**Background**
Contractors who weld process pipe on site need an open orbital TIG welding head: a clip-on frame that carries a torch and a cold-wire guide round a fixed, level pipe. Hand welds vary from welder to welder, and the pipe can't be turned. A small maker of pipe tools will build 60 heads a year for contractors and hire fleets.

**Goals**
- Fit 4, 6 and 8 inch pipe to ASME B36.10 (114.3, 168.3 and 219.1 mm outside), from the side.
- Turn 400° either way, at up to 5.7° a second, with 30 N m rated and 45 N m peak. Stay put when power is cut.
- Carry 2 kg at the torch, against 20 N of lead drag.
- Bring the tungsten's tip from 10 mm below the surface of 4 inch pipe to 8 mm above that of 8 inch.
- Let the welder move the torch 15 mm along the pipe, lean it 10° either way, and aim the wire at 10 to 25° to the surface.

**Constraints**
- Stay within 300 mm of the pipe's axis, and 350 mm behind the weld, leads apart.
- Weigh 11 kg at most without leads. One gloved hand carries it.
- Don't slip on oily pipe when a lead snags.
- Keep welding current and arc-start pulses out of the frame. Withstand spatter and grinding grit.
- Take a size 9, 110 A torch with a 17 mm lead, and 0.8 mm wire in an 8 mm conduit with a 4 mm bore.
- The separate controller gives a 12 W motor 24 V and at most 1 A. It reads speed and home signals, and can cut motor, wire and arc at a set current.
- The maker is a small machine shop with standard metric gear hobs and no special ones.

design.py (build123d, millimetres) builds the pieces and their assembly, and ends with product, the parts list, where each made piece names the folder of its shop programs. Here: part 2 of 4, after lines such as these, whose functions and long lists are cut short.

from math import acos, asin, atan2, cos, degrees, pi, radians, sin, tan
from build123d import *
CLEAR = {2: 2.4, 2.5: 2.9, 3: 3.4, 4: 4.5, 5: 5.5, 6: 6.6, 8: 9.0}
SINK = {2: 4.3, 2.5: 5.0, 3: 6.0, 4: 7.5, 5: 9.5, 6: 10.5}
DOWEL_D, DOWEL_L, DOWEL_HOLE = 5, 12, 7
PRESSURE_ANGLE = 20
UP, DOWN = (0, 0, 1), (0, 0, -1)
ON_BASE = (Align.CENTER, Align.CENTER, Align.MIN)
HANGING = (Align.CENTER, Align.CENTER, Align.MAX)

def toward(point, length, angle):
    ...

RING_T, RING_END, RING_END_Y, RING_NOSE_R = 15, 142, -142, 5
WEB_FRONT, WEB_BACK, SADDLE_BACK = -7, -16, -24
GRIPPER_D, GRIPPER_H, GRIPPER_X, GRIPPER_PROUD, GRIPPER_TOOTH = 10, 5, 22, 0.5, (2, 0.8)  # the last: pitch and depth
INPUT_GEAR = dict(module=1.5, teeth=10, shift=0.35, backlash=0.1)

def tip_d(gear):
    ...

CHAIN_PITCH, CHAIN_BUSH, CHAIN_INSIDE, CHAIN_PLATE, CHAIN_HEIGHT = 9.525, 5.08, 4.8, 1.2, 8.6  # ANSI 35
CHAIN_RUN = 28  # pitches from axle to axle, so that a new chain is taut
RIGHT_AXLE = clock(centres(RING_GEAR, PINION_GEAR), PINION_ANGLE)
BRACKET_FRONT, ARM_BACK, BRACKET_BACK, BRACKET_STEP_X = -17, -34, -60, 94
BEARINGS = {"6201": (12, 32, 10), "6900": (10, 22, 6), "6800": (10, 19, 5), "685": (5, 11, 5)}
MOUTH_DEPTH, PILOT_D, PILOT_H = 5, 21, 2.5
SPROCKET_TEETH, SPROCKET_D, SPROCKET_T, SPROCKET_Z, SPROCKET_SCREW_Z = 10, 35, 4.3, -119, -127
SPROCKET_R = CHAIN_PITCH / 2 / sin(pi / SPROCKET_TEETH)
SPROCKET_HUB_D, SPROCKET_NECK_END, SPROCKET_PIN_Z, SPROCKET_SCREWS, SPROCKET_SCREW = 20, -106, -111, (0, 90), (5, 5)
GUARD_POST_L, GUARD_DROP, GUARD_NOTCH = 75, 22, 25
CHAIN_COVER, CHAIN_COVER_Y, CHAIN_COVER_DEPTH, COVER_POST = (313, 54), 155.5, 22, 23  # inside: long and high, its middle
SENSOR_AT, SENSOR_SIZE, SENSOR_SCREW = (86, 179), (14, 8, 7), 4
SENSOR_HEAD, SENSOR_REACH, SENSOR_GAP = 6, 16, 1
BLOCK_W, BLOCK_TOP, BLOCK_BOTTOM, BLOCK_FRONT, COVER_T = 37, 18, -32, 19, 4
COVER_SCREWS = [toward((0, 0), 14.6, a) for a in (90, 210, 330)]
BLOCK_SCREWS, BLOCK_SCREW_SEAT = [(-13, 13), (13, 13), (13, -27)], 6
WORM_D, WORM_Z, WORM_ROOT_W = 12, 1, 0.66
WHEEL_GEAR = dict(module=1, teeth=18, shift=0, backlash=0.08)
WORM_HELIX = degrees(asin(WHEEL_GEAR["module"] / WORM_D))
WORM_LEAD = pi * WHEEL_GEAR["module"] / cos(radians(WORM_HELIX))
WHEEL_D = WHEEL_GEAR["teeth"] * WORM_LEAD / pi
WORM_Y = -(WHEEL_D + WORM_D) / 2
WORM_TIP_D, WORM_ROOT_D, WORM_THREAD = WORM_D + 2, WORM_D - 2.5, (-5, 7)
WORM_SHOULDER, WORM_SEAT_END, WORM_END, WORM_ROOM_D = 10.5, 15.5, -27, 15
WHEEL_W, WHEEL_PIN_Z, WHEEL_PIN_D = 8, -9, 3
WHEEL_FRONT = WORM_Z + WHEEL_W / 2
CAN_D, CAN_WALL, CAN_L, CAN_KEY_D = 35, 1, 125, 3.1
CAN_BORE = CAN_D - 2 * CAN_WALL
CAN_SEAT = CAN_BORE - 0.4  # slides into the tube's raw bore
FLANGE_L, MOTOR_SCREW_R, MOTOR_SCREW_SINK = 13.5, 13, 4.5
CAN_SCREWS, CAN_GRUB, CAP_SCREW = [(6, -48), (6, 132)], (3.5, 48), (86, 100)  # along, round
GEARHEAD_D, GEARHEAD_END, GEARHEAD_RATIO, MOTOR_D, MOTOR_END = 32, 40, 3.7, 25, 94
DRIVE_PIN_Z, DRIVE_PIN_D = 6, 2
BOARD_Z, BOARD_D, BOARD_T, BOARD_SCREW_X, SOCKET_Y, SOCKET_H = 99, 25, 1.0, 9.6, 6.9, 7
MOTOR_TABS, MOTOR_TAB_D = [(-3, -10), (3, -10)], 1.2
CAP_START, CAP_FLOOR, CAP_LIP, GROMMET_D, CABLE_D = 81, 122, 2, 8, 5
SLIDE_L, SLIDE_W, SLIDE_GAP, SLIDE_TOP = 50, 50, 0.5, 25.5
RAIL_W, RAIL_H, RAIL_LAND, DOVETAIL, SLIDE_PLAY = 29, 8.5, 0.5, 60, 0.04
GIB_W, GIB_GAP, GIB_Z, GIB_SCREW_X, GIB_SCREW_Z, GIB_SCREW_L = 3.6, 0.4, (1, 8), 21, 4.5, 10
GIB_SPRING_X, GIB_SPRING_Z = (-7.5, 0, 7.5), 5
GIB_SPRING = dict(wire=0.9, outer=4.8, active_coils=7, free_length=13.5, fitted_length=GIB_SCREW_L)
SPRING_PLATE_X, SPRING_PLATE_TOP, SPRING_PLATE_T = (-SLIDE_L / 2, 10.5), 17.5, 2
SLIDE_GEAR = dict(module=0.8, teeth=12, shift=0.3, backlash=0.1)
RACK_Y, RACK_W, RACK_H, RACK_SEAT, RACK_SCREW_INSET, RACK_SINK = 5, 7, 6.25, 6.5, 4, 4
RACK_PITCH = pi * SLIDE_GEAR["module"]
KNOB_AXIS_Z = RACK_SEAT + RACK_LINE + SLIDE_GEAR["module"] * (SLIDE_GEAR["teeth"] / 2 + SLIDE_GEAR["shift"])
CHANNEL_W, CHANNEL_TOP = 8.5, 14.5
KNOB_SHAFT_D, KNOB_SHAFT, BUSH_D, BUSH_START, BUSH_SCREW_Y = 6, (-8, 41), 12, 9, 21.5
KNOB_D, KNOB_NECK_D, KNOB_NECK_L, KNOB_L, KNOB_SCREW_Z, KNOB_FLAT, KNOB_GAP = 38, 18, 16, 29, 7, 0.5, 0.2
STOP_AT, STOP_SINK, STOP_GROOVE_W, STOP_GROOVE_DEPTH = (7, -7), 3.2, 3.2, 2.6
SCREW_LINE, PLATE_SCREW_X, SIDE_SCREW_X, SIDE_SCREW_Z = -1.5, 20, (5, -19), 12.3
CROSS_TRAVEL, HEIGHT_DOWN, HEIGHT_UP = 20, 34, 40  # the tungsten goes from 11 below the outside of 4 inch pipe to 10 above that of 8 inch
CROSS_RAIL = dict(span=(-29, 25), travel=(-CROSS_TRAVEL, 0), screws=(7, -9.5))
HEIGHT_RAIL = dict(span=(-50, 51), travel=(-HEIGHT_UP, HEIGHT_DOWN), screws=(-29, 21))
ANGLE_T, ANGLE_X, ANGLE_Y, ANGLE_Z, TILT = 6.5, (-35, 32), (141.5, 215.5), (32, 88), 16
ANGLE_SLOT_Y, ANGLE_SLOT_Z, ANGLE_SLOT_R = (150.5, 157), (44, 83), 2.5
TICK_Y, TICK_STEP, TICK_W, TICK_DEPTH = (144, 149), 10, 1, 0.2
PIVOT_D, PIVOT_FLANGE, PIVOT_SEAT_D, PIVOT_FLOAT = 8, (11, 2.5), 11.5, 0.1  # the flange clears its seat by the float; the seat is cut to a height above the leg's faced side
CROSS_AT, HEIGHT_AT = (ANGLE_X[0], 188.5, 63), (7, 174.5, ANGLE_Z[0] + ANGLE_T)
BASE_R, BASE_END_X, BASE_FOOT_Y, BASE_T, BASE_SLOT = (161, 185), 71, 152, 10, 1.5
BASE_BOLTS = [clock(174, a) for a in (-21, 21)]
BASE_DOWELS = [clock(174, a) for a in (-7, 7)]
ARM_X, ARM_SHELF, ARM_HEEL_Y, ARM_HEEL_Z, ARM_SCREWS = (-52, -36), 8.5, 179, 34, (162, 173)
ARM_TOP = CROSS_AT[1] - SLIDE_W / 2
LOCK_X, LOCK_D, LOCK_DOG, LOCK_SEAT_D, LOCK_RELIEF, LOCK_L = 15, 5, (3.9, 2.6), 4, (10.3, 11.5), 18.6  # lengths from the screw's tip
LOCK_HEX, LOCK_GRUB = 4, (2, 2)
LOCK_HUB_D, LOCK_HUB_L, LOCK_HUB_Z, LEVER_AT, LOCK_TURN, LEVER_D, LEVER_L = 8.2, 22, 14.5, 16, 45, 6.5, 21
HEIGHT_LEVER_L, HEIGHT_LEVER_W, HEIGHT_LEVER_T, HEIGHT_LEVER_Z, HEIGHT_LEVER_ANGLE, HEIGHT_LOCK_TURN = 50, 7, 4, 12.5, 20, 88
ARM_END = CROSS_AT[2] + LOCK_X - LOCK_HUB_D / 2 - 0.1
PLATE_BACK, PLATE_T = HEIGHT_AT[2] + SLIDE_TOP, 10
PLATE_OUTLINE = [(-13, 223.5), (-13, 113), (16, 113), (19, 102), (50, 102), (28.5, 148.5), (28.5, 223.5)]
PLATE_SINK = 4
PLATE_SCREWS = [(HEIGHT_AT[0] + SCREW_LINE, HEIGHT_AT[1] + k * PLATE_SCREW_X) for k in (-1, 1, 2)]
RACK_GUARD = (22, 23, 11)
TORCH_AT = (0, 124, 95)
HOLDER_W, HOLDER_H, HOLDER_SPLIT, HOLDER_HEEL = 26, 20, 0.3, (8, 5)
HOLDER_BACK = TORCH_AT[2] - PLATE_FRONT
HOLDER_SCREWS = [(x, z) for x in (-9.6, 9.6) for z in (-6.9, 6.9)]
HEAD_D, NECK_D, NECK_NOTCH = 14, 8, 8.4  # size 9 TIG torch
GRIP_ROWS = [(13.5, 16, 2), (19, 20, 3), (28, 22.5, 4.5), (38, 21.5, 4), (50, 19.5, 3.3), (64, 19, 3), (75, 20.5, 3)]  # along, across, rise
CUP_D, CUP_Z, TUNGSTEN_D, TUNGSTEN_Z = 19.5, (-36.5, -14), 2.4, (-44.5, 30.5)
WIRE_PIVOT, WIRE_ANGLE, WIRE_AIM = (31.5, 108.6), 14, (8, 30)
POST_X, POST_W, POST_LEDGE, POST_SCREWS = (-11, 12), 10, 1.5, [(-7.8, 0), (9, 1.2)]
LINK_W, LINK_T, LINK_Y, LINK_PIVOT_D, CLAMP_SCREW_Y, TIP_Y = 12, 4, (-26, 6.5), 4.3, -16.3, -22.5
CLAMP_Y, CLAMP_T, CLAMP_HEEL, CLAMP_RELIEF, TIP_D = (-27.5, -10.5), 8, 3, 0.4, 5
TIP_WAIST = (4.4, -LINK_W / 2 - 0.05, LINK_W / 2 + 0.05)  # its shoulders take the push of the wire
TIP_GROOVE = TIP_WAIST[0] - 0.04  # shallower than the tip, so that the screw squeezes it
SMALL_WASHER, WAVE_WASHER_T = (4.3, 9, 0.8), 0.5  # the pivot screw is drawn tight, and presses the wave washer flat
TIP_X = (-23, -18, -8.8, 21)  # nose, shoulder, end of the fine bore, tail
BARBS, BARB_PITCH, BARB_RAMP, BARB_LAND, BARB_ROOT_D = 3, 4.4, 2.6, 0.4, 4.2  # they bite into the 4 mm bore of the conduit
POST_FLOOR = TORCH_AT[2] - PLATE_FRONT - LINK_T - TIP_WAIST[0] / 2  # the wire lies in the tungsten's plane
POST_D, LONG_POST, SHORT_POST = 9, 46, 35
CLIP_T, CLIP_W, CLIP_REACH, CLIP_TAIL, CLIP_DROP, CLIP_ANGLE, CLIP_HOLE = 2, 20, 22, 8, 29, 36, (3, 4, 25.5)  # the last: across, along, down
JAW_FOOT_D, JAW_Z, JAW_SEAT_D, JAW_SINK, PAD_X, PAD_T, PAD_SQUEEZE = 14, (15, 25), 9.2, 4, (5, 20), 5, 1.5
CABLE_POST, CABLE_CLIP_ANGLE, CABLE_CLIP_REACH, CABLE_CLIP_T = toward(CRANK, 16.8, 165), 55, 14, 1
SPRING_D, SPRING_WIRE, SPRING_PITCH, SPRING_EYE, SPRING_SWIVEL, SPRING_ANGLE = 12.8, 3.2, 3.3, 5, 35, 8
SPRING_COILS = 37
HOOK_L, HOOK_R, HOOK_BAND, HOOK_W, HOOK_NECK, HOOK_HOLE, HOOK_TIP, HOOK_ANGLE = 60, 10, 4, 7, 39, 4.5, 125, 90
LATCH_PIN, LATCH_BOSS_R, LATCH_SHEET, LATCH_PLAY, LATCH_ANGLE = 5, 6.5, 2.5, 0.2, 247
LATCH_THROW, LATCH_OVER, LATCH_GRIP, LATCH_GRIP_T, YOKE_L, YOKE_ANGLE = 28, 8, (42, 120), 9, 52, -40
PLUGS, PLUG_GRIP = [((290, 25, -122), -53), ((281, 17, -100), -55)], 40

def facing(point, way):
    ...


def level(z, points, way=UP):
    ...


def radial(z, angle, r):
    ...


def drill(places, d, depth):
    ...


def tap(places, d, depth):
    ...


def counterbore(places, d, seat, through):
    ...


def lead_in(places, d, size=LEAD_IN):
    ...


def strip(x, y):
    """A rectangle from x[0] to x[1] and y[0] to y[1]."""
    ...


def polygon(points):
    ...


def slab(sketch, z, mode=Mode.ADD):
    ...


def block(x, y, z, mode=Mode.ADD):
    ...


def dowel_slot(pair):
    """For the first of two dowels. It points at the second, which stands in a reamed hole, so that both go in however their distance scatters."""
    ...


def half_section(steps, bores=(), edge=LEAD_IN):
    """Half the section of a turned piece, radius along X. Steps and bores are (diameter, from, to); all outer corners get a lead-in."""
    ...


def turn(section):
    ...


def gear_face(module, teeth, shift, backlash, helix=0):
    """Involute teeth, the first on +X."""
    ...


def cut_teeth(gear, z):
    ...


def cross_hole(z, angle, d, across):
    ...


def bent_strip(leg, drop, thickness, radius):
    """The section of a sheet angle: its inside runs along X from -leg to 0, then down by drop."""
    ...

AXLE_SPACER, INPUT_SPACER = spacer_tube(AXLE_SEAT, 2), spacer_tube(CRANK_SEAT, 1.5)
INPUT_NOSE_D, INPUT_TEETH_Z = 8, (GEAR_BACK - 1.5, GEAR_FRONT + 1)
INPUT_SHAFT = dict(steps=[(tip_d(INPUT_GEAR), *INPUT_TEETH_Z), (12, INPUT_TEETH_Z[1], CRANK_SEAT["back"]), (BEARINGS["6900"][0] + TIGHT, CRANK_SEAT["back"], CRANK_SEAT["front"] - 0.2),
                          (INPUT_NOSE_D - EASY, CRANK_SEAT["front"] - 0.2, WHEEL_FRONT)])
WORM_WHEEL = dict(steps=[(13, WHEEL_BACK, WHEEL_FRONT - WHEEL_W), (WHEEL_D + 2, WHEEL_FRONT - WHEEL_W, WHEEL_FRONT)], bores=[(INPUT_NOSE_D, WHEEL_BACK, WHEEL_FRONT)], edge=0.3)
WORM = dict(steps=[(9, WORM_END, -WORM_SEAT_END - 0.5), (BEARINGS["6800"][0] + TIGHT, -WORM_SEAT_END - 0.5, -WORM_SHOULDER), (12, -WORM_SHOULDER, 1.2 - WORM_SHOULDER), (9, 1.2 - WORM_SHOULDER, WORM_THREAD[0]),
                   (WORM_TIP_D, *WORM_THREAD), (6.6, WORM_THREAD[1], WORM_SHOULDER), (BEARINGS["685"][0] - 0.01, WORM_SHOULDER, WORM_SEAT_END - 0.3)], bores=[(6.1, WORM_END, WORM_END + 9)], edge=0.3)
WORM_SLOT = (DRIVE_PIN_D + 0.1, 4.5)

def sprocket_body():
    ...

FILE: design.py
def make_sprocket():
    """It times the left pinion: with both pinions in the ring's teeth and the chain taut, its two cup points are driven into the soft axle. They hold 10 N m; the motor's limit gives 4."""
    with BuildPart() as p:
        sprocket_body()
        drill([radial(SPROCKET_SCREW_Z, a, SPROCKET_HUB_D / 2) for a in SPROCKET_SCREWS], SPROCKET_SCREW[0], SPROCKET_HUB_D / 2)
    return p.part


def make_axle_spacer():
    with BuildPart() as p:
        turn(half_section(**AXLE_SPACER))
    return p.part


def make_input_spacer():
    with BuildPart() as p:
        turn(half_section(**INPUT_SPACER))
    return p.part


def make_input_shaft():
    with BuildPart() as p:
        turn(half_section(**INPUT_SHAFT))
        cut_teeth(INPUT_GEAR, INPUT_TEETH_Z)
        cross_hole(WHEEL_PIN_Z, 0, WHEEL_PIN_D, INPUT_NOSE_D)
    return p.part


def make_worm_wheel():
    twist = degrees(WHEEL_W * tan(radians(WORM_HELIX)) / (WHEEL_D / 2))
    teeth = Pos(0, 0, WHEEL_FRONT - WHEEL_W) * Rot(0, 0, -twist / 2) * gear_face(**WHEEL_GEAR, helix=WORM_HELIX)
    with BuildPart() as p:
        add(Solid.extrude_linear_with_rotation(teeth, (0, 0, 0), (0, 0, WHEEL_W), twist))
        hub = WORM_WHEEL["steps"][0]
        turn(half_section([hub, (hub[0], hub[2], WHEEL_FRONT - 1)], edge=WORM_WHEEL["edge"]))
        ends = [facing((0, 0, WHEEL_FRONT), UP), facing((0, 0, hub[1]), DOWN)]
        drill(ends[:1], INPUT_NOSE_D, WHEEL_FRONT - hub[1])
        lead_in(ends, INPUT_NOSE_D, WORM_WHEEL["edge"])
        cross_hole(WHEEL_PIN_Z, 0, WHEEL_PIN_D, hub[0])
    return p.part


def make_worm():
    """One start, right-handed; at Z = 0 the groove lies on +X. Its tail slips into the bearing that waits in the block. The thread is hardened and polished, and beds into the bronze wheel in grease."""
    root, out = WORM_ROOT_D / 2, WORM_TIP_D / 2 + 0.3
    flare = WORM_ROOT_W / 2 + (out - root) * tan(radians(PRESSURE_ANGLE))
    groove = Plane.XZ * polygon([(root, -WORM_ROOT_W / 2), (out, -flare), (out, flare), (root, WORM_ROOT_W / 2)])
    one_turn = Solid.sweep(groove, Wire([Edge.make_helix(WORM_LEAD, WORM_LEAD, root)]), is_frenet=True)
    with BuildPart() as p:
        turn(half_section(**WORM))
        for k in range(-2, 3):
            add(Pos(0, 0, k * WORM_LEAD) * one_turn, mode=Mode.SUBTRACT)
        block((-WORM_D, WORM_D), (-WORM_SLOT[0] / 2, WORM_SLOT[0] / 2), (WORM_END, WORM_END + WORM_SLOT[1]), Mode.SUBTRACT)
    return p.part


def block_outline():
    with BuildSketch() as s:
        add(strip((-BLOCK_W / 2, BLOCK_W / 2), (BLOCK_BOTTOM, BLOCK_TOP)))
        fillet(s.vertices(), 1)
    return s.sketch


MOTOR_SCREWS = [facing((BLOCK_W / 2, WORM_Y, WORM_Z + k * MOTOR_SCREW_R), (1, 0, 0)) for k in (1, -1)]


def make_gear_block():
    with BuildPart() as p:
        slab(block_outline(), (BRACKET_FRONT, BLOCK_FRONT))
        drill(level(BLOCK_FRONT, [(0, 0)]), PILOT_D, BLOCK_FRONT - BRACKET_FRONT)
        mouth = [facing((-BLOCK_W / 2, WORM_Y, WORM_Z), (-1, 0, 0))]
        for d, end in ((BEARINGS["6800"][1], 0.2 - WORM_SHOULDER), (WORM_ROOM_D, WORM_SHOULDER), (BEARINGS["685"][1], WORM_SEAT_END), (8, WORM_SEAT_END + 1)):
            drill(mouth, d, BLOCK_W / 2 + end)
        lead_in(mouth, BEARINGS["6800"][1])
        counterbore(MOTOR_SCREWS, 3, MOTOR_SCREW_SINK, BLOCK_W)
        counterbore(level(BLOCK_FRONT, BLOCK_SCREWS), 3, BLOCK_FRONT - BLOCK_SCREW_SEAT, BLOCK_FRONT - BRACKET_FRONT)
        tap(level(BLOCK_FRONT, COVER_SCREWS), 2.5, 6)
    return p.part


COVER_SINK = 2.5


def make_block_cover():
    with BuildPart() as p:
        extrude(block_outline(), amount=COVER_T)
        counterbore(level(COVER_T, COVER_SCREWS), 2.5, COVER_SINK, COVER_T)
    return p.part


SPIGOT_L = BLOCK_W / 2 - WORM_SEAT_END - 0.1  # the worm's bearings keep 0.1 of end float
MOTOR_FLANGE = dict(steps=[(BEARINGS["6800"][1] - 0.03, -SPIGOT_L, 0), (CAN_SEAT, 0, FLANGE_L)], bores=[(16, -SPIGOT_L, FLANGE_L)], edge=0.3)
MOTOR_CAN = dict(steps=[(CAN_D, 0, CAN_L)], bores=[(CAN_BORE, 0, CAN_L)], edge=0.2)
CAN_CAP = dict(steps=[(CAN_SEAT, CAP_START, CAN_L), (CAN_D, CAN_L, CAN_L + CAP_LIP)], bores=[(MOTOR_D + 1, CAP_START, CAP_FLOOR), (GROMMET_D, CAP_FLOOR, CAN_L + CAP_LIP)])
FLANGE_HOLES = [(k * MOTOR_SCREW_R, 0) for k in (1, -1)]


def make_motor_flange():
    with BuildPart() as p:
        turn(half_section(**MOTOR_FLANGE))
        drill(level(FLANGE_L, FLANGE_HOLES), CLEAR[3], FLANGE_L)
        drill([radial(z, a, CAN_BORE / 2) for z, a in CAN_SCREWS], 2.5, CAN_BORE / 2)
        drill([radial(*CAN_GRUB, CAN_BORE / 2)], 3, CAN_BORE / 2)
    return p.part


def make_motor_can():
    with BuildPart() as p:
        turn(half_section(**MOTOR_CAN))
        drill([radial(z, a, CAN_D / 2) for z, a in CAN_SCREWS + [CAP_SCREW]], CLEAR[2.5], CAN_D / 4)
        drill([radial(*CAN_GRUB, CAN_D / 2)], CAN_KEY_D, CAN_D / 4)
    return p.part


def make_can_cap():
    with BuildPart() as p:
        turn(half_section(**CAN_CAP))
        drill([radial(*CAP_SCREW, CAN_BORE / 2)], 2.5, CAN_BORE / 4)
    return p.part


BOARD_SCREWS = [(k * BOARD_SCREW_X, 0) for k in (1, -1)]


def make_encoder_board():
    with BuildPart() as p:
        Cylinder(BOARD_D / 2, BOARD_T, align=ON_BASE)
        drill(level(BOARD_T, BOARD_SCREWS), 2.2, BOARD_T)
        drill(level(BOARD_T, MOTOR_TABS), MOTOR_TAB_D, BOARD_T)
    return p.part


# ---------------------------------------------------------------- slides
def flank(z):
    """Half the rail's width at a height."""
    return RAIL_W / 2 - (RAIL_H - RAIL_LAND - z) / tan(radians(DOVETAIL))


def along_x(points, span, mode=Mode.ADD):
    extrude(Plane.YZ.offset(span[0]) * polygon(points), amount=span[1] - span[0], dir=(1, 0, 0), mode=mode)


def rack_screws(rail):
    return [(rail["span"][0] + RACK_SCREW_INSET, RACK_Y), (rail["span"][1] - RACK_SCREW_INSET, RACK_Y)]


def rail_body(rail):
    side = [(flank(0), 0), (RAIL_W / 2, RAIL_H - RAIL_LAND), (RAIL_W / 2, RAIL_H)]
    along_x(side + [(-y, z) for y, z in side[::-1]], rail["span"])
    block(rail["span"], (RACK_Y - RACK_W / 2 - 0.05, RACK_Y + RACK_W / 2 + 0.05), (RACK_SEAT, RAIL_H), Mode.SUBTRACT)
    low, high = rail["travel"]
    with BuildSketch() as groove:  # its ends stop the slide
        with Locations((STOP_AT[0] + (low + high) / 2, STOP_AT[1])):
            SlotOverall(high - low + 3, STOP_GROOVE_W)
    slab(groove.sketch, (RAIL_H - STOP_GROOVE_DEPTH, RAIL_H), Mode.SUBTRACT)
    drill(level(RAIL_H, [(x, SCREW_LINE) for x in rail["screws"]]), 4, RAIL_H)
    drill(level(RACK_SEAT, rack_screws(rail)), 2, RACK_SEAT)


def make_cross_rail():
    with BuildPart() as p:
        rail_body(CROSS_RAIL)
    return p.part


def make_height_rail():
    with BuildPart() as p:
        rail_body(HEIGHT_RAIL)
    return p.part


def rack_gaps(rail):
    """The numbers of the tooth gaps; gap 0 lies at X = 0."""
    return range(int((rail["span"][0] + 1) / RACK_PITCH), int((rail["span"][1] - 1) / RACK_PITCH) + 1)


def rack_blank(rail):
    with BuildPart() as p:
        block(rail["span"], (-RACK_W / 2, RACK_W / 2), (0, RACK_H))
        counterbore(level(RACK_H, [(x, 0) for x, _ in rack_screws(rail)]), 2, RACK_SINK, RACK_H)
    return p.part


def rack_body(rail):
    m, slope = SLIDE_GEAR["module"], tan(radians(PRESSURE_ANGLE))
    root, top = RACK_PITCH / 4 - 1.25 * m * slope, RACK_PITCH / 4 + m * slope
    add(rack_blank(rail))
    with BuildSketch() as gaps:
        with Locations(*[(k * RACK_PITCH, 0) for k in rack_gaps(rail)]):
            Polygon((-root, RACK_H - 2.25 * m), (root, RACK_H - 2.25 * m), (top, RACK_H), (-top, RACK_H), align=None)
    extrude(Plane.XZ * gaps.sketch, amount=RACK_W, both=True, mode=Mode.SUBTRACT)


def make_cross_rack():
    with BuildPart() as p:
        rack_body(CROSS_RAIL)
    return p.part


def make_height_rack():
    with BuildPart() as p:
        rack_body(HEIGHT_RAIL)
    return p.part


SLIDE_SPAN = (-SLIDE_L / 2, SLIDE_L / 2)
SLOT_TOP = RAIL_H + SLIDE_PLAY
GIB_ROOM = GIB_W + GIB_GAP
GIB_SCREWS = [facing((k * GIB_SCREW_X, -SLIDE_W / 2, GIB_SCREW_Z), (0, -1, 0)) for k in (1, -1)]
GIB_SPRINGS = [facing((x, -SLIDE_W / 2, GIB_SPRING_Z), (0, -1, 0)) for x in GIB_SPRING_X]
SIDE_SCREWS = [facing((x, -SLIDE_W / 2, SIDE_SCREW_Z), (0, -1, 0)) for x in SIDE_SCREW_X]
LOCK_MOUTH = Location(Plane(origin=(LOCK_X, -SLIDE_W / 2, GIB_SCREW_Z), x_dir=UP, z_dir=(0, -1, 0)))
GIB_SEAT_D, GIB_SPRING_SEAT_D, GIB_KEY_D = 3.2, 5.2, 3.4
KNOB_MOUTH = facing((0, SLIDE_W / 2, KNOB_AXIS_Z), (0, 1, 0))
SLIDE_TEETH_Y = (RACK_Y - RACK_W / 2 - 0.3, BUSH_START - 0.2)


def make_slide_block():
    with BuildPart() as p:
        block(SLIDE_SPAN, (-SLIDE_W / 2, SLIDE_W / 2), (SLIDE_GAP, SLIDE_TOP))
        along_x([(-flank(0) - GIB_ROOM, 0), (flank(0) + SLIDE_PLAY, 0), (flank(SLOT_TOP) + SLIDE_PLAY, SLOT_TOP), (-flank(SLOT_TOP) - GIB_ROOM, SLOT_TOP)], SLIDE_SPAN, Mode.SUBTRACT)
        block(SLIDE_SPAN, (RACK_Y - CHANNEL_W / 2, RACK_Y + CHANNEL_W / 2), (RAIL_H, CHANNEL_TOP), Mode.SUBTRACT)
        drill([KNOB_MOUTH], BUSH_D, SLIDE_W / 2 - SLIDE_TEETH_Y[0] + 0.2)
        drill([KNOB_MOUTH], KNOB_SHAFT_D, SLIDE_W / 2 - KNOB_SHAFT[0] + 1)
        lead_in([KNOB_MOUTH], BUSH_D, 0.3)
        drill(level(SLIDE_TOP, [(0, BUSH_SCREW_Y)]), 2.5, SLIDE_TOP - KNOB_AXIS_Z)
        drill(level(SLIDE_TOP, [STOP_AT]), SINK[3], STOP_SINK)
        drill(level(SLIDE_TOP, [STOP_AT]), 3, SLIDE_TOP - RAIL_H)
        tap(level(SLIDE_TOP, [(k * PLATE_SCREW_X, SCREW_LINE) for k in (1, -1)]), 4, 7.2)
        drill(GIB_SCREWS, 3, SLIDE_W / 2 - flank(0))
        drill(GIB_SPRINGS, GIB_SPRING_SEAT_D, SLIDE_W / 2 - flank(0))
        drill([LOCK_MOUTH], LOCK_D, SLIDE_W / 2 - flank(0))
        tap(SIDE_SCREWS, 4, 9)
    return p.part


GIB_SECTION = [(-flank(z) - w, z) for z, w in ((GIB_Z[0], GIB_W), (GIB_Z[0], 0), (GIB_Z[1], 0), (GIB_Z[1], GIB_W))]


def make_gib():
    """Springs keep it on the rail, and the lock screw clamps it there; its two screws only back it up, against a knock."""
    with BuildPart() as p:
        along_x(GIB_SECTION, SLIDE_SPAN)
        drill(GIB_SCREWS, GIB_SEAT_D, GIB_SCREW_L)  # flat seats for the gib screws
        drill(GIB_SPRINGS, GIB_SPRING_SEAT_D, GIB_SCREW_L)
        drill([LOCK_MOUTH], LOCK_SEAT_D, GIB_SCREW_L)
    return p.part


def make_gib_spring():
    with BuildPart() as p:
        turn(strip((GIB_SPRING["outer"] / 2 - GIB_SPRING["wire"], GIB_SPRING["outer"] / 2), (0, GIB_SPRING["fitted_length"])))
    return p.part


def make_spring_plate():
    """The height slide's springs stand on it, as those of the cross slide do on the arm. X and Y are the slide's X and Z."""
    with BuildPart() as p:
        with BuildSketch() as s:
            add(strip(SPRING_PLATE_X, (SLIDE_GAP, SPRING_PLATE_TOP)))
            fillet(s.vertices(), 1)
        extrude(amount=SPRING_PLATE_T)
        drill(level(SPRING_PLATE_T, [(x, SIDE_SCREW_Z) for x in SIDE_SCREW_X]), CLEAR[4], SPRING_PLATE_T)
        drill(level(SPRING_PLATE_T, [(-GIB_SCREW_X, GIB_SCREW_Z)]), GIB_KEY_D, SPRING_PLATE_T)
    return p.part


KNOB_FOOT = SLIDE_W / 2 + KNOB_GAP
SLIDE_PINION = dict(steps=[(KNOB_SHAFT_D - 0.04, *KNOB_SHAFT), (tip_d(SLIDE_GEAR), *SLIDE_TEETH_Y)], edge=0.3)
BUSH_GROOVE = (BUSH_D - 1, BUSH_SCREW_Y - 1.35, BUSH_SCREW_Y + 1.35)
SLIDE_BUSH = dict(steps=[(BUSH_D - 0.03, BUSH_START, BUSH_GROOVE[1]), BUSH_GROOVE, (BUSH_D - 0.03, BUSH_GROOVE[2], SLIDE_W / 2)], bores=[(KNOB_SHAFT_D, BUSH_START, SLIDE_W / 2)], edge=0.3)
KNOB = dict(steps=[(KNOB_NECK_D, 0, KNOB_NECK_L), (KNOB_D, KNOB_NECK_L, KNOB_L)], bores=[(KNOB_SHAFT_D, 0, 18), (KNOB_D - 5, KNOB_L - 1.5, KNOB_L)], edge=1)
KNOB_FLAT_SPAN = (KNOB_FOOT + KNOB_SCREW_Z - 3, KNOB_SHAFT[1])


def make_slide_pinion():
    with BuildPart() as p:
        turn(half_section(**SLIDE_PINION))
        cut_teeth(SLIDE_GEAR, SLIDE_TEETH_Y)
        block((-KNOB_SHAFT_D, KNOB_FLAT - KNOB_SHAFT_D / 2), (-KNOB_SHAFT_D, KNOB_SHAFT_D), KNOB_FLAT_SPAN, Mode.SUBTRACT)
    return p.part


def make_slide_bush():
    with BuildPart() as p:
        turn(half_section(**SLIDE_BUSH))
    return p.part


def make_knob():
    """The rim is knurled."""
    with BuildPart() as p:
        turn(half_section(**KNOB))
        drill([radial(KNOB_SCREW_Z, 180, KNOB_NECK_D / 2)], 4, KNOB_NECK_D / 2)
    return p.part


CROSS = Location(Plane(origin=CROSS_AT, x_dir=UP, z_dir=(-1, 0, 0)))
HEIGHT = Location(Plane(origin=HEIGHT_AT, x_dir=(0, -1, 0), z_dir=UP))
ANGLE_SCREWS = {name: [slide * facing((x, SCREW_LINE, -ANGLE_T), DOWN) for x in rail["screws"]] for name, slide, rail in (("cross", CROSS, CROSS_RAIL), ("height", HEIGHT, HEIGHT_RAIL))}
TILT_SEAT_W, TILT_SINK, COUNTERSINK_D = 9.5, SMALL_WASHER[2], 9


def tilt_slot(width):
    """An arc about the cross rail's front screw, which lets the torch lean along the pipe; in the cross slide's frame."""
    pivot, clamp = CROSS_RAIL["screws"]
    swing = TILT - degrees((CLEAR[4] - 4) / 2 / (pivot - clamp))
    with BuildSketch() as s:
        with BuildLine() as path:
            CenterArc((pivot, SCREW_LINE), pivot - clamp, 180 - swing, 2 * swing)
        SlotArc(path.edge(), width)
    return s.sketch


TICK_Z = [ARM_END - travel for travel in range(0, CROSS_TRAVEL + 1, TICK_STEP)]


def make_slide_angle():
    """Through its slot, the end of the arm is read against the ticks."""
    with BuildPart() as p:
        block(ANGLE_X, ANGLE_Y, (ANGLE_Z[0], ANGLE_Z[0] + ANGLE_T))
        block((ANGLE_X[0], ANGLE_X[0] + ANGLE_T), ANGLE_Y, ANGLE_Z)
        drill(ANGLE_SCREWS["height"], CLEAR[4], ANGLE_T)
        lead_in(ANGLE_SCREWS["height"], CLEAR[4], (COUNTERSINK_D - CLEAR[4]) / 2)
        drill(ANGLE_SCREWS["cross"][:1], PIVOT_D, ANGLE_T)
        drill(ANGLE_SCREWS["cross"][:1], PIVOT_SEAT_D, PIVOT_FLANGE[1] + PIVOT_FLOAT)
        for width, depth in ((TILT_SEAT_W, TILT_SINK), (CLEAR[4], ANGLE_T)):
            extrude(CROSS * Pos(0, 0, -ANGLE_T) * tilt_slot(width), amount=depth, dir=(-1, 0, 0), mode=Mode.SUBTRACT)
        with BuildSketch(Plane.YZ.offset(ANGLE_X[0])) as slot:
            add(strip(ANGLE_SLOT_Y, ANGLE_SLOT_Z))
            fillet(slot.vertices(), ANGLE_SLOT_R)
        extrude(amount=ANGLE_T, mode=Mode.SUBTRACT)
        with BuildSketch(Plane.YZ.offset(ANGLE_X[0] + ANGLE_T)):
            with Locations(*[(sum(TICK_Y) / 2, z) for z in TICK_Z]):
                SlotCenterToCenter(TICK_Y[1] - TICK_Y[0], TICK_W)
        extrude(amount=-TICK_DEPTH, mode=Mode.SUBTRACT)
    return p.part


PIVOT_BUSH = dict(steps=[(PIVOT_D - 0.03, -ANGLE_T, -PIVOT_FLANGE[1]), (PIVOT_FLANGE[0], -PIVOT_FLANGE[1], 0)], bores=[(CLEAR[4], -ANGLE_T, 0)], edge=0.3)


def pivot_bush_section():
    with BuildSketch() as s:
        add(half_section(**PIVOT_BUSH))
        Polygon((0, -COUNTERSINK_D / 2), (COUNTERSINK_D / 2, 0), (0, 0), align=None, mode=Mode.SUBTRACT)
    return s.sketch


def make_pivot_bush():
    """Its screw holds it fast on the cross rail, and is never eased; the angle leans on it."""
    with BuildPart() as p:
        turn(pivot_bush_section())
    return p.part


ARM_HOLES = [(sum(ARM_X) / 2, y) for y in ARM_SCREWS]
ARM_SCREW_SINK = 5.2


def make_slide_base():
    with BuildPart() as p:
        with BuildSketch() as s:
            add(strip((-BASE_END_X, BASE_END_X), (BASE_FOOT_Y, 2 * BASE_R[1])))
            Circle(BASE_R[1], mode=Mode.INTERSECT)
            Circle(BASE_R[0], mode=Mode.SUBTRACT)
            fillet(s.vertices(), 2)
        extrude(amount=BASE_T)
        block((ARM_X[0] - 0.05, ARM_X[1] + 0.05), (0, BASE_R[1]), (BASE_T - BASE_SLOT, BASE_T), Mode.SUBTRACT)
        drill(level(BASE_T, BASE_BOLTS), CLEAR[8], BASE_T)
        drill(level(BASE_T, BASE_DOWELS[1:]), DOWEL_D, BASE_T)
        slab(dowel_slot(BASE_DOWELS), (0, BASE_T), Mode.SUBTRACT)
        counterbore(level(0, ARM_HOLES, DOWN), 5, ARM_SCREW_SINK, BASE_T)
    return p.part


SHELF_SINK = 4.2
SHELF_SCREWS = [CROSS * place * Pos(0, 0, ARM_SHELF) for place in SIDE_SCREWS]


def make_slide_arm():
    """It carries the cross slide's block, whose springs stand on its shelf. Its end stops the lock's hub when that is let go."""
    foot, under = BASE_T - BASE_SLOT, ARM_TOP - ARM_SHELF
    with BuildPart() as p:
        with BuildSketch(Plane.YZ.offset(ARM_X[0])) as s:
            Polygon((under, foot), (ARM_HEEL_Y, foot), (ARM_HEEL_Y, ARM_HEEL_Z), (ARM_TOP, ARM_HEEL_Z), (ARM_TOP, ARM_END), (under, ARM_END), align=None)
            fillet(s.vertices().sort_by_distance((ARM_TOP, ARM_HEEL_Z, 0))[0], 3.5)
        extrude(amount=ARM_X[1] - ARM_X[0])
        tap(level(foot, ARM_HOLES, DOWN), 5, 10.5)
        counterbore(SHELF_SCREWS, 4, SHELF_SINK, ARM_SHELF)
        drill([CROSS * GIB_SCREWS[1] * Pos(0, 0, ARM_SHELF)], GIB_KEY_D, ARM_SHELF)  # the key reaches the rear gib screw
    return p.part


LOCK_SCREW = dict(steps=[(LOCK_DOG[0], 0, LOCK_DOG[1]), (LOCK_D, LOCK_DOG[1], LOCK_RELIEF[0]), (LOCK_DOG[0], *LOCK_RELIEF), (LOCK_D, LOCK_RELIEF[1], LOCK_L)], edge=0.4)
LOCK_SOCKET, SOCKET_TURNS, LEVER_PEG = LOCK_HEX + 0.05, (0, 30), 4
LOCK_LEVER = dict(steps=[(LEVER_PEG + 0.03, -LOCK_HUB_D / 2 + 1, LOCK_HUB_D / 2), (LEVER_D, LOCK_HUB_D / 2, LEVER_L)], edge=0.4)


def hexagon(flats, angle=0):
    """Two of its flats face this angle from X."""
    with BuildSketch() as s:
        RegularPolygon(flats / 2, 6, major_radius=False, rotation=30 + angle)
    return s.sketch


def lock_socket():
    """Twelve points: it goes onto the lock screw's hexagon in steps of 30 degrees."""
    with BuildSketch() as s:
        for angle in SOCKET_TURNS:
            add(hexagon(LOCK_SOCKET, angle))
    return s.sketch


def make_lock_screw():
    """Its dog point stands in the gib's seat."""
    with BuildPart() as p:
        turn(half_section(**LOCK_SCREW))
        with BuildSketch() as flats:
            Circle(LOCK_HEX)
            add(hexagon(LOCK_HEX), mode=Mode.SUBTRACT)
        slab(flats.sketch, (LOCK_RELIEF[1], LOCK_L), Mode.SUBTRACT)
    return p.part


def lock_hub_section():
    r = LOCK_HUB_D / 2
    with BuildSketch() as s:
        add(half_section([(LOCK_HUB_D, -r, LOCK_HUB_L)], edge=0.3))
        add(strip((0, r), (-r, 0)), mode=Mode.SUBTRACT)
        Circle(r)
        add(strip((-r, 0), (-r, r)), mode=Mode.SUBTRACT)
    return s.sketch


def make_lock_hub():
    """A bar across the cross slide's lock screw, which lies on X. It goes onto the tightened screw pointing 30 to 60 degrees forward; swung back against the arm, it lets go."""
    with BuildPart() as p:
        turn(lock_hub_section())
        extrude(Plane.YZ * lock_socket(), amount=LOCK_HUB_D, both=True, mode=Mode.SUBTRACT)
        drill([radial(0, 270, LOCK_HUB_D / 2)], LOCK_GRUB[0], LOCK_HUB_D / 2)
        cross_hole(LEVER_AT, 0, LEVER_PEG, LOCK_HUB_D)
    return p.part


def height_lever_outline():
    with BuildSketch() as s:
        Circle(LOCK_HUB_D / 2)
        SlotCenterPoint((HEIGHT_LEVER_L / 2, 0), (HEIGHT_LEVER_L - HEIGHT_LEVER_W / 2, 0), HEIGHT_LEVER_W)
    return s.sketch


def make_height_lever():
    """It lies between the height slide and the angle's leg. Pushed down it locks; drawn forward it lets go."""
    with BuildPart() as p:
        extrude(height_lever_outline(), amount=HEIGHT_LEVER_T)
        extrude(lock_socket(), amount=HEIGHT_LEVER_T, mode=Mode.SUBTRACT)
        drill([radial(HEIGHT_LEVER_T / 2, 90, LOCK_HUB_D / 2)], LOCK_GRUB[0], LOCK_HUB_D / 2)
    return p.part


def make_lock_lever():
    with BuildPart() as p:
        turn(half_section(**LOCK_LEVER))
    return p.part


# ---------------------------------------------------------------- torch plate, holder, wire guide, lead supports
TORCH = Location(Plane(origin=TORCH_AT, x_dir=(1, 0, 0), z_dir=(0, 1, 0)))
HOLDER_HOLES = [(TORCH_AT[0] + x, TORCH_AT[1] + z) for x, z in HOLDER_SCREWS]
POST_HOLES = [(WIRE_PIVOT[0] + x, WIRE_PIVOT[1] + y) for x, y in POST_SCREWS]


def make_torch_plate():
    """Green laminate: it insulates the torch from the head."""
    with BuildPart() as p:
        with BuildSketch() as s:
            Polygon(*PLATE_OUTLINE, align=None)
            for k, r in ((4, 6), (2, 5.5), (5, 5.5), (0, 1), (1, 1), (3, 1), (6, 1)):
                fillet(s.vertices().sort_by_distance((*PLATE_OUTLINE[k], 0))[0], r)
        extrude(amount=PLATE_T)
        counterbore(level(PLATE_T, PLATE_SCREWS), 4, PLATE_SINK, PLATE_T)
        drill(level(PLATE_T, HOLDER_HOLES + POST_HOLES), CLEAR[3], PLATE_T)
    return p.part


def make_rack_guard():
    """It stands on the height slide's block and keeps spatter off the rack; origin at its screw."""
    wide, high, deep = RACK_GUARD
    foot = SLIDE_L / 2 - 2 * PLATE_SCREW_X
    with BuildPart() as p:
        block((RACK_Y - SCREW_LINE - wide / 2 - 2, RACK_Y - SCREW_LINE + wide / 2 - 2), (foot, foot + high), (-deep, 0))
        drill(level(0, [(0, 0)]), 4, deep)
    return p.part


def holder_half(y):
    block((-HOLDER_W / 2, HOLDER_W / 2), y, (-HOLDER_H / 2, HOLDER_H / 2))
    Cylinder(HEAD_D / 2, HOLDER_H, mode=Mode.SUBTRACT)
    block((0, HOLDER_W / 2), (-NECK_NOTCH / 2, NECK_NOTCH / 2), (-NECK_NOTCH / 2, NECK_NOTCH / 2), Mode.SUBTRACT)

def make_torch_arm():
    with BuildPart() as p:
        holder_half((HOLDER_SPLIT, HOLDER_BACK))
        block((-HOLDER_W / 2, HOLDER_W / 2), (HOLDER_BACK - HOLDER_HEEL[0], HOLDER_BACK), (HOLDER_H / 2, HOLDER_H / 2 + HOLDER_HEEL[1]))
        drill([facing((x, HOLDER_BACK, z), (0, 1, 0)) for x, z in HOLDER_SCREWS], CLEAR[3], HOLDER_BACK)
    return p.part


def make_torch_clamp():
    with BuildPart() as p:
        holder_half((-HOLDER_W / 2, -HOLDER_SPLIT))
        tap([facing((x, -HOLDER_SPLIT, z), (0, 1, 0)) for x, z in HOLDER_SCREWS], 3, 9.6)
    return p.part


def make_wire_post():
    """The walls of its channel end the link's swing; origin under the pivot."""
    top = POST_FLOOR + POST_LEDGE
    with BuildPart() as p:
        block(POST_X, (-POST_W / 2, POST_W / 2), (0, top))
        with BuildSketch(Plane.XY.offset(POST_FLOOR)):
            for angle in WIRE_AIM:
                Rectangle(LINK_W, 3 * POST_W, rotation=angle)
        extrude(amount=POST_LEDGE, mode=Mode.SUBTRACT)
        drill(level(top, [(0, 0)]), 4, top)
        tap(level(0, POST_SCREWS[:1], DOWN), 3, 7.5)
        drill(level(top, POST_SCREWS[1:]), 3, top)
    return p.part


def make_wire_link():
    with BuildPart() as p:
        with BuildSketch() as s:
            add(strip((-LINK_W / 2, LINK_W / 2), LINK_Y))
            fillet(s.vertices(), 1)
        extrude(amount=LINK_T)
        drill(level(LINK_T, [(0, 0)]), LINK_PIVOT_D, LINK_T)
        drill(level(LINK_T, [(0, CLAMP_SCREW_Y)]), 4, LINK_T)
    return p.part


def make_wire_clamp():
    """It stands on its heel, and squeezes the wire tip against the link."""
    across = (-LINK_W / 2, LINK_W / 2)
    with BuildPart() as p:
        block(across, CLAMP_Y, (0, CLAMP_T))
        block(across, (CLAMP_Y[0], CLAMP_Y[1] - CLAMP_HEEL), (0, CLAMP_RELIEF), Mode.SUBTRACT)
        block(across, (TIP_Y - TIP_WAIST[0] / 2 - 0.1, TIP_Y + TIP_WAIST[0] / 2 + 0.1), (0, TIP_GROOVE), Mode.SUBTRACT)
        drill(level(CLAMP_T, [(0, CLAMP_SCREW_Y)]), CLEAR[4], CLAMP_T)
    return p.part


WIRE_TIP = dict(steps=[(2.8, *TIP_X[:2]), (TIP_D, TIP_X[1], TIP_WAIST[1]), TIP_WAIST, (TIP_D, TIP_WAIST[2], TIP_X[3])], bores=[(1.2, TIP_X[0], TIP_X[2]), (2.5, *TIP_X[2:])], edge=0.25)
BARB_FEET = [TIP_X[3] - k * BARB_PITCH for k in range(BARBS + 1)]  # where each ramp begins, from the tail on; the last is the collar
LEAD_TUBE = {length: dict(steps=[(POST_D, 0, length)], bores=[(6.2, 0, length)], edge=0.15) for length in (LONG_POST, SHORT_POST, GUARD_POST_L, COVER_POST)}
CLIP_BEND, CLIP_CORNER = 2, 8


def wire_tip_section():
    root, crest = BARB_ROOT_D / 2, TIP_D / 2
    with BuildSketch() as s:
        add(half_section(**WIRE_TIP))
        for foot, next_foot in zip(BARB_FEET, BARB_FEET[1:]):
            add(polygon([(root, foot), (crest, foot - BARB_RAMP), (crest, foot)]), mode=Mode.SUBTRACT)
            add(strip((root, crest), (next_foot, foot - BARB_RAMP - BARB_LAND)), mode=Mode.SUBTRACT)
    return s.sketch


def make_wire_tip():
    """The conduit is pushed over the three barbs of its tail."""
    with BuildPart() as p:
        turn(wire_tip_section())
    return p.part


def make_lead_post():
    with BuildPart() as p:
        turn(half_section(**LEAD_TUBE[LONG_POST]))
    return p.part


def make_short_post():
    with BuildPart() as p:
        turn(half_section(**LEAD_TUBE[SHORT_POST]))
    return p.part


def make_guard_post():
    with BuildPart() as p:
        turn(half_section(**LEAD_TUBE[GUARD_POST_L]))
    return p.part


def make_cover_post():
    with BuildPart() as p:
        turn(half_section(**LEAD_TUBE[COVER_POST]))
    return p.part


def make_lead_jaw():
    """The lower half of the leads' clamp. Its foot stands on the ring, and lifts them forward of gear block and motor."""
    with BuildPart() as p:
        Cylinder(JAW_FOOT_D / 2, JAW_Z[0], align=ON_BASE)
        with BuildSketch(Plane.XY.offset(JAW_Z[0])) as s:
            add(strip((-CLIP_TAIL, CLIP_REACH), (-CLIP_W / 2, CLIP_W / 2)))
            fillet(s.vertices().group_by(Axis.X)[0], CLIP_CORNER)
            fillet(s.vertices().group_by(Axis.X)[-1], 1)
        extrude(amount=JAW_Z[1] - JAW_Z[0])
        drill(level(JAW_Z[1], [(0, 0)]), JAW_SEAT_D, JAW_SINK)
        drill(level(JAW_Z[1], [(0, 0)]), CLEAR[6], JAW_Z[1])
    return p.part


def make_lead_pad():
    with BuildPart() as p:
        block(PAD_X, (-CLIP_W / 2, CLIP_W / 2), (0, PAD_T))
    return p.part


def make_lead_clip():
    """The upper half of the leads' clamp; its bolt draws it down onto the post."""
    with BuildPart() as p:
        extrude(Plane.XZ * Pos(CLIP_REACH, 0) * bent_strip(CLIP_REACH + CLIP_TAIL, CLIP_DROP, CLIP_T, CLIP_BEND), amount=CLIP_W / 2, both=True)
        fillet(p.edges().filter_by(Axis.Z).group_by(Axis.X)[0], CLIP_CORNER)
        drill(level(CLIP_T, [(0, 0)]), CLEAR[6], CLIP_T)
        drill([facing((CLIP_REACH + CLIP_T, CLIP_HOLE[1], -CLIP_HOLE[2]), (1, 0, 0))], CLIP_HOLE[0], CLIP_T)
    return p.part


# ---------------------------------------------------------------- bought parts
def shank(d, length):
    tip = min(0.12 * d, 0.6)
    turn(polygon([(0, -length), (d / 2 - tip, -length), (d / 2, tip - length), (d / 2, 0), (0, 0)]))


def hex_key(key, top, depth):
    with BuildSketch() as s:
        RegularPolygon(key / 2, 6, major_radius=False)
    slab(s.sketch, (top - depth, top), Mode.SUBTRACT)


def make_cap_screw(d, length):
    head, key = {2: (3.8, 1.5), 2.5: (4.5, 2), 3: (5.5, 2.5), 4: (7, 3), 5: (8.5, 4), 6: (10, 5)}[d]
    with BuildPart() as p:
        shank(d, length)
        turn(polygon([(0, 0), (head / 2, 0), (head / 2, 0.9 * d), (head / 2 - 0.08 * d, d), (0, d)]))
        hex_key(key, d, 0.55 * d)
    return p.part


def make_hex_bolt(d, length):
    flats, high = {4: (7, 2.8), 6: (10, 4), 8: (13, 5.3)}[d]
    with BuildPart() as p:
        with BuildSketch():
            RegularPolygon(flats / 2, 6, major_radius=False)
        extrude(amount=high)
        revolve(Plane.XZ * polygon([(flats / 2 - 0.01, high), (flats, high - 0.4 * flats), (flats, high)]), Axis.Z, mode=Mode.SUBTRACT)
        shank(d, length)
    return p.part


def make_countersunk_screw(length):
    with BuildPart() as p:
        shank(4, length)
        Cone(2, 4.48, 2.48, align=HANGING)
        hex_key(2.5, 0, 1.8)
    return p.part


def make_pan_screw(d, length):
    """Slotted."""
    with BuildPart() as p:
        shank(d, length)
        Cylinder(d, 0.6 * d, align=ON_BASE)
        fillet(p.edges().group_by(Axis.Z)[-1], 0.32 * d)
        with Locations((0, 0, 0.6 * d)):
            Box(0.24 * d, 2 * d, 0.28 * d, rotation=(0, 0, 30), align=HANGING, mode=Mode.SUBTRACT)
    return p.part


def make_set_screw(d, length):
    with BuildPart() as p:
        shank(d, length)
        hex_key(d / 2, 0, 0.39 * length)
    return p.part


def make_cup_point_screw(d, length):
    with BuildPart() as p:
        add(make_set_screw(d, length))
        with Locations((0, 0, -length)):
            Cone(d / 4, 0, d / 7, align=ON_BASE, mode=Mode.SUBTRACT)
    return p.part


def make_washer(bore, outside, thickness):
    with BuildPart() as p:
        turn(strip((bore / 2, outside / 2), (0, thickness)))
    return p.part


def make_dowel(d, length):
    with BuildPart() as p:
        turn(half_section([(d, 0, length)], edge=d / 10))
    return p.part


def make_coiled_pin(d, length):
    """As it sits in its hole, which has closed it from a larger size."""
    with BuildPart() as p:
        turn(half_section([(d + 0.02, 0, length)], [(0.6 * d, 0, length)], d / 20))
    return p.part


def make_gripper():
    """Its teeth end at Z = 0."""
    pitch, depth = GRIPPER_TOOTH
    with BuildPart() as p:
        turn(half_section([(GRIPPER_D + 0.03, -GRIPPER_H, 0)], edge=0.3))
        with BuildSketch() as grooves:
            with GridLocations(pitch, 0, 4, 1):
                Polygon((0, -depth), (depth, 0), (-depth, 0), align=None)
        for plane in (Plane.XZ, Plane.YZ):
            extrude(plane * grooves.sketch, amount=GRIPPER_D, both=True, mode=Mode.SUBTRACT)
    return p.part


def make_bearing_ring(name, outer):
    d, outside, width = BEARINGS[name]
    land = d + 0.32 * (outside - d)
    with BuildPart() as p:
        turn(strip(((land + 0.5) / 2, outside / 2) if outer else (d / 2, land / 2), (0, width)))
        if outer:
            chamfer([e for e in p.edges().filter_by(GeomType.CIRCLE) if e.radius > outside / 2 - 0.01], 0.3)
    return p.part


def make_circlip(bearing, groove, clip, **_):
    inside = BEARINGS[bearing][1] / 2 - 2 * clip
    with BuildPart() as p:
        with BuildSketch():
            Circle(groove / 2 - 0.02)
            Circle(inside, mode=Mode.SUBTRACT)
            Polygon((0, 0), (groove, -0.25 * groove), (groove, 0.25 * groove), align=None, mode=Mode.SUBTRACT)
        extrude(amount=clip)
    return p.part


def make_roller_chain():
    """66 links round both sprockets; origin midway between them."""
    run, wrap = CHAIN_RUN, SPROCKET_TEETH // 2
    half = [(RIGHT_AXLE[0] * (2 * k / run - 1), SPROCKET_R) for k in range(run)] + [toward((RIGHT_AXLE[0], 0), SPROCKET_R, 90 - 180 * k / wrap) for k in range(wrap)]
    pins = half + [(-x, -y) for x, y in half]
    links = list(zip(pins, pins[1:] + pins[:1]))
    with BuildPart() as p:
        for layer in (0, 1):
            with BuildSketch() as plates:
                for a, b in links[layer::2]:
                    SlotCenterPoint(((a[0] + b[0]) / 2, (a[1] + b[1]) / 2), b, CHAIN_HEIGHT - layer)
            low = CHAIN_INSIDE / 2 + layer * CHAIN_PLATE
            for z in ((low, low + CHAIN_PLATE), (-low - CHAIN_PLATE, -low)):
                slab(plates.sketch, z)
        with Locations(*pins):
            Cylinder(CHAIN_BUSH / 2, CHAIN_INSIDE)
    return p.part


MOTOR_SHAFT_D, OUTPUT_SHAFT_D, MOTOR_THREAD = 3, 6, 6


def make_gearmotor_case():
    with BuildPart() as p:
        turn(half_section([(15.95, FLANGE_L - 2, FLANGE_L), (GEARHEAD_D, FLANGE_L, GEARHEAD_END), (MOTOR_D, GEARHEAD_END, MOTOR_END)],
                          [(OUTPUT_SHAFT_D + 0.06, FLANGE_L - 2, 22), (24, 22, 37), (MOTOR_SHAFT_D + 0.06, 37, MOTOR_END), (19.6, 46, 88)], 0.3))
        with Locations(*level(MOTOR_END, BOARD_SCREWS)):
            Cylinder(2, BOARD_Z - MOTOR_END, align=ON_BASE)
        with Locations(*level(MOTOR_END, MOTOR_TABS)):
            Cylinder(MOTOR_TAB_D / 2 - 0.1, BOARD_Z + BOARD_T + 1 - MOTOR_END, align=ON_BASE)
        drill(level(BOARD_Z, BOARD_SCREWS), 2, 5)
        drill(level(FLANGE_L, FLANGE_HOLES, DOWN), 3, MOTOR_THREAD)
    return p.part


def make_gearmotor_rotor():
    with BuildPart() as p:
        turn(half_section([(MOTOR_SHAFT_D, 30, BOARD_Z - 0.8), (8, 30, 36.8), (19, 46.2, 87.8)], edge=0.2))
    return p.part


def make_gearmotor_output():
    with BuildPart() as p:
        turn(half_section([(OUTPUT_SHAFT_D, 1, 29), (23, 22.2, 29.5)], edge=0.3))
        cross_hole(DRIVE_PIN_Z, 0, DRIVE_PIN_D, OUTPUT_SHAFT_D)
    return p.part


def make_board_socket():  # JST ZH, six ways, with its plug
    with BuildPart() as p:
        Box(10.5, 3.5, 4.5, align=ON_BASE)
        Box(9, 2.8, SOCKET_H, align=ON_BASE)
    return p.part


def make_grommet():
    with BuildPart() as p:
        top = CAN_L + CAP_LIP
        turn(half_section([(GROMMET_D, CAP_FLOOR, top), (GROMMET_D + 2, CAP_FLOOR - 1.5, CAP_FLOOR), (GROMMET_D + 2, top, top + 1.5)], [(CABLE_D, CAP_FLOOR - 1.5, top + 1.5)], 0.3))
    return p.part


def make_home_sensor():
    """Its head looks at the back of the ring's rim, inside the teeth, and finds the throat."""
    wide, high, deep = SENSOR_SIZE
    with BuildPart() as p:
        Box(wide, high, deep, align=ON_BASE)
        fillet(p.edges().filter_by(Axis.Z), 1)
        block((-2, 2), (-SENSOR_REACH, 0), (0, deep / 2))
        with Locations((0, -SENSOR_REACH)):
            Cylinder(SENSOR_HEAD / 2, -RING_T - SENSOR_GAP - SADDLE_BACK, align=ON_BASE)
        counterbore(level(deep, [(k * SENSOR_SCREW, 0) for k in (-1, 1)]), 2.5, COVER_SINK, deep)
    return p.part


def make_cable_clip():
    """A steel P-clip; its loop grips both cables. Its tab lies on the post, at Z = 0."""
    t = CABLE_CLIP_T
    with BuildPart() as p:
        with BuildSketch(Plane.XZ):
            add(strip((-7, CABLE_CLIP_REACH), (0, t)))
            with Locations((CABLE_CLIP_REACH, -CABLE_D)):
                SlotCenterToCenter(CABLE_D, CABLE_D + 2 * t, rotation=90)
                SlotCenterToCenter(CABLE_D, CABLE_D, rotation=90, mode=Mode.SUBTRACT)
        extrude(amount=6, both=True)
        drill(level(t, [(0, 0)]), 6.4, t)
    return p.part


def make_plug():
    """A round line plug with its boot; the cable enters at Z = 0."""
    with BuildPart() as p:
        turn(polygon([(0, 0), (4, 0), (4, 3), (3.6, 3), (6, 25), (8, 27), (8, 31), (7.5, 31), (7.5, 32), (8.5, 32), (8.5, 62), (9.5, 62), (9.5, 74), (7, 74), (7, 68), (0, 68)]))
        drill(level(0, [(0, 0)], DOWN), CABLE_D, PLUG_GRIP)
    return p.part


TORCH_THREAD, GAS_BORE, LENS_D = 8, 3, 14
HEAD_END = HOLDER_H / 2


def make_torch_body():
    with BuildPart() as p:
        for x, d, rise in GRIP_ROWS:
            with BuildSketch(Plane.YZ.offset(x)):
                with Locations((0, rise)):
                    Circle(d / 2)
        loft()
        Cylinder(HEAD_D / 2, HOLDER_H)
        Cylinder(NECK_D / 2, GRIP_ROWS[1][0], rotation=(0, 90, 0), align=ON_BASE)
        drill(level(HEAD_END, [(0, 0)]), TORCH_THREAD, HOLDER_H)
        drill(level(HEAD_END, [(0, 0)]), TORCH_THREAD + 1.7, 1.2)
        drill([facing((GRIP_ROWS[-1][0], 0, 0), (1, 0, 0))], GAS_BORE, GRIP_ROWS[-1][0])
    return p.part


def make_o_ring():
    with BuildPart() as p:
        Torus(TORCH_THREAD / 2 + 0.5, 0.5)
    return p.part


def make_insulator():
    with BuildPart() as p:
        turn(half_section([(23, CUP_Z[1], -HEAD_END)], [(TORCH_THREAD, CUP_Z[1], -HEAD_END)], 0.8))
    return p.part


def make_gas_lens():
    with BuildPart() as p:
        turn(polygon([(TUNGSTEN_D / 2 + 0.05, -27), (LENS_D / 2, -27), (LENS_D / 2, CUP_Z[1]), (TORCH_THREAD / 2, CUP_Z[1]), (TORCH_THREAD / 2, -3), (3.1, -3), (3.1, -19), (2.4, -19), (TUNGSTEN_D / 2 + 0.05, -21)]))
        with PolarLocations(3.4, 6):
            drill(level(-17, [(0, 0)]), 1.5, 10)
    return p.part


def make_collet():
    with BuildPart() as p:
        grip = TUNGSTEN_D / 2 - 0.02  # the jaws, as the cone closes them
        turn(polygon([(grip, -20.5), (1.54, -20.5), (2, -19.7), (2, 2), (2.8, 2), (2.8, 4), (1.25, 4), (1.25, -14), (grip, -14)]))
        block((-3, 3), (-0.2, 0.2), (-21, -6), Mode.SUBTRACT)
    return p.part


def make_cup():
    low, high = CUP_Z
    with BuildPart() as p:
        turn(polygon([(5.5, low), (CUP_D / 2, low), (CUP_D / 2, high), (LENS_D / 2, high), (LENS_D / 2, low + 7), (5.5, low + 3)]))
        fillet(p.edges().filter_by(GeomType.CIRCLE).group_by(Axis.Z)[0].sort_by(SortBy.RADIUS)[-1], 2)
    return p.part


def make_back_cap():
    with BuildPart() as p:
        turn(polygon([(1.5, 4), (TORCH_THREAD / 2, 4), (TORCH_THREAD / 2, HEAD_END), (7, HEAD_END), (7, 18), (6, 19), (4.7, 50), (4, 51), (0, 51), (0, 47), (1.5, 47)]))
    return p.part


def make_tungsten():
    tip, top = TUNGSTEN_Z
    with BuildPart() as p:
        turn(polygon([(0, tip), (0.2, tip), (TUNGSTEN_D / 2, tip + 3.5), (TUNGSTEN_D / 2, top), (0, top)]))
    return p.part


def make_oval(long, wide, wire):
    """A closed link; sizes at the wire's middle."""
    with BuildPart() as p:
        centre = (long - wide) / 2
        for side in (1, -1):
            revolve(Plane(origin=(side * centre, -side * wide / 2, 0), z_dir=(1, 0, 0)) * Face(Wire.make_circle(wire / 2)), Axis((side * centre, 0, 0), UP), 180)
            with Locations((0, side * wide / 2, 0)):
                Cylinder(wire / 2, 2 * centre, rotation=(0, 90, 0))
    return p.part


SPRING_L = SPRING_COILS * SPRING_PITCH
SPRING_REACH = SPRING_EYE + 1


def make_clamp_spring():
    """Close-wound, with a plug and a swivel ring at each end; its axis is Z."""
    with BuildPart() as p:
        coil = Edge.make_helix(SPRING_PITCH, SPRING_PITCH, SPRING_D / 2)
        start = Plane(origin=coil @ 0, z_dir=coil % 0) * Face(Wire.make_circle(SPRING_WIRE / 2))
        turns = Wire([Pos(0, 0, k * SPRING_PITCH) * coil for k in range(SPRING_COILS)])
        add(Solid.sweep(start, turns, is_frenet=True))
        for z, way, swivel in ((0, -1, SPRING_SWIVEL), (SPRING_L, 1, 0)):
            with Locations((0, 0, z)):
                Cylinder(SPRING_D / 2 + SPRING_WIRE / 2 + 0.1, SPRING_WIRE + 0.4)
            with Locations(Pos(0, 0, z + way * SPRING_REACH) * Rot(0, 0, swivel)):
                Torus(SPRING_EYE, SPRING_WIRE / 2, rotation=(90, 0, 0))
    return p.part


LATCH_PIVOT = toward((0, 0), LATCH_THROW, LATCH_OVER)
LEVER_CHEEK = (HOOK_W / 2 + LATCH_PLAY, HOOK_W / 2 + LATCH_PLAY + LATCH_SHEET)
YOKE_CHEEK = (LEVER_CHEEK[1] + LATCH_PLAY, LEVER_CHEEK[1] + LATCH_PLAY + LATCH_SHEET)


def cheeks(sketch, z):
    for side in (z, (-z[1], -z[0])):
        slab(sketch, side)


def make_latch_yoke():
    """Two cheeks on the chain's rivet, at the origin. The lever turns on two stub rivets, so that the hook can pass between them."""
    with BuildPart() as p:
        with BuildSketch() as cheek:
            SlotCenterPoint((YOKE_L / 2, 0), (YOKE_L, 0), 2 * LATCH_BOSS_R)
        cheeks(cheek.sketch, YOKE_CHEEK)
        with BuildSketch() as stub:
            with Locations((YOKE_L, 0)):
                Circle(LATCH_PIN / 2)
        cheeks(stub.sketch, (LEVER_CHEEK[0], YOKE_CHEEK[1] + 1))
        Cylinder(LATCH_PIN / 2, 2 * (YOKE_CHEEK[1] + 1))
    return p.part


def make_latch_lever():
    """Origin at the hook's rivet, which is flush and passes between the yoke's cheeks. Closed, the hook lies along X with the grip on its back, 8 degrees past centre."""
    knee, end = ((x, -HOOK_R - LATCH_GRIP_T / 2) for x in LATCH_GRIP)
    with BuildPart() as p:
        with BuildSketch() as cheek:
            Polygon((0, 0), knee, LATCH_PIVOT, align=None)
            offset(amount=LATCH_BOSS_R)
        cheeks(cheek.sketch, LEVER_CHEEK)
        with BuildSketch() as grip:
            SlotCenterPoint((sum(LATCH_GRIP) / 2, end[1]), end, LATCH_GRIP_T)
        extrude(grip.sketch, amount=LEVER_CHEEK[1], both=True)
        drill(level(LEVER_CHEEK[1], [LATCH_PIVOT]), LATCH_PIN + LATCH_PLAY, 2 * LEVER_CHEEK[1])
        Cylinder(LATCH_PIN / 2, 2 * LEVER_CHEEK[1])
        lead_in([facing((0, 0, k * LEVER_CHEEK[1]), (0, 0, k)) for k in (1, -1)], LATCH_PIN / 2, 1.2)  # the rivet's spun ends
    return p.part
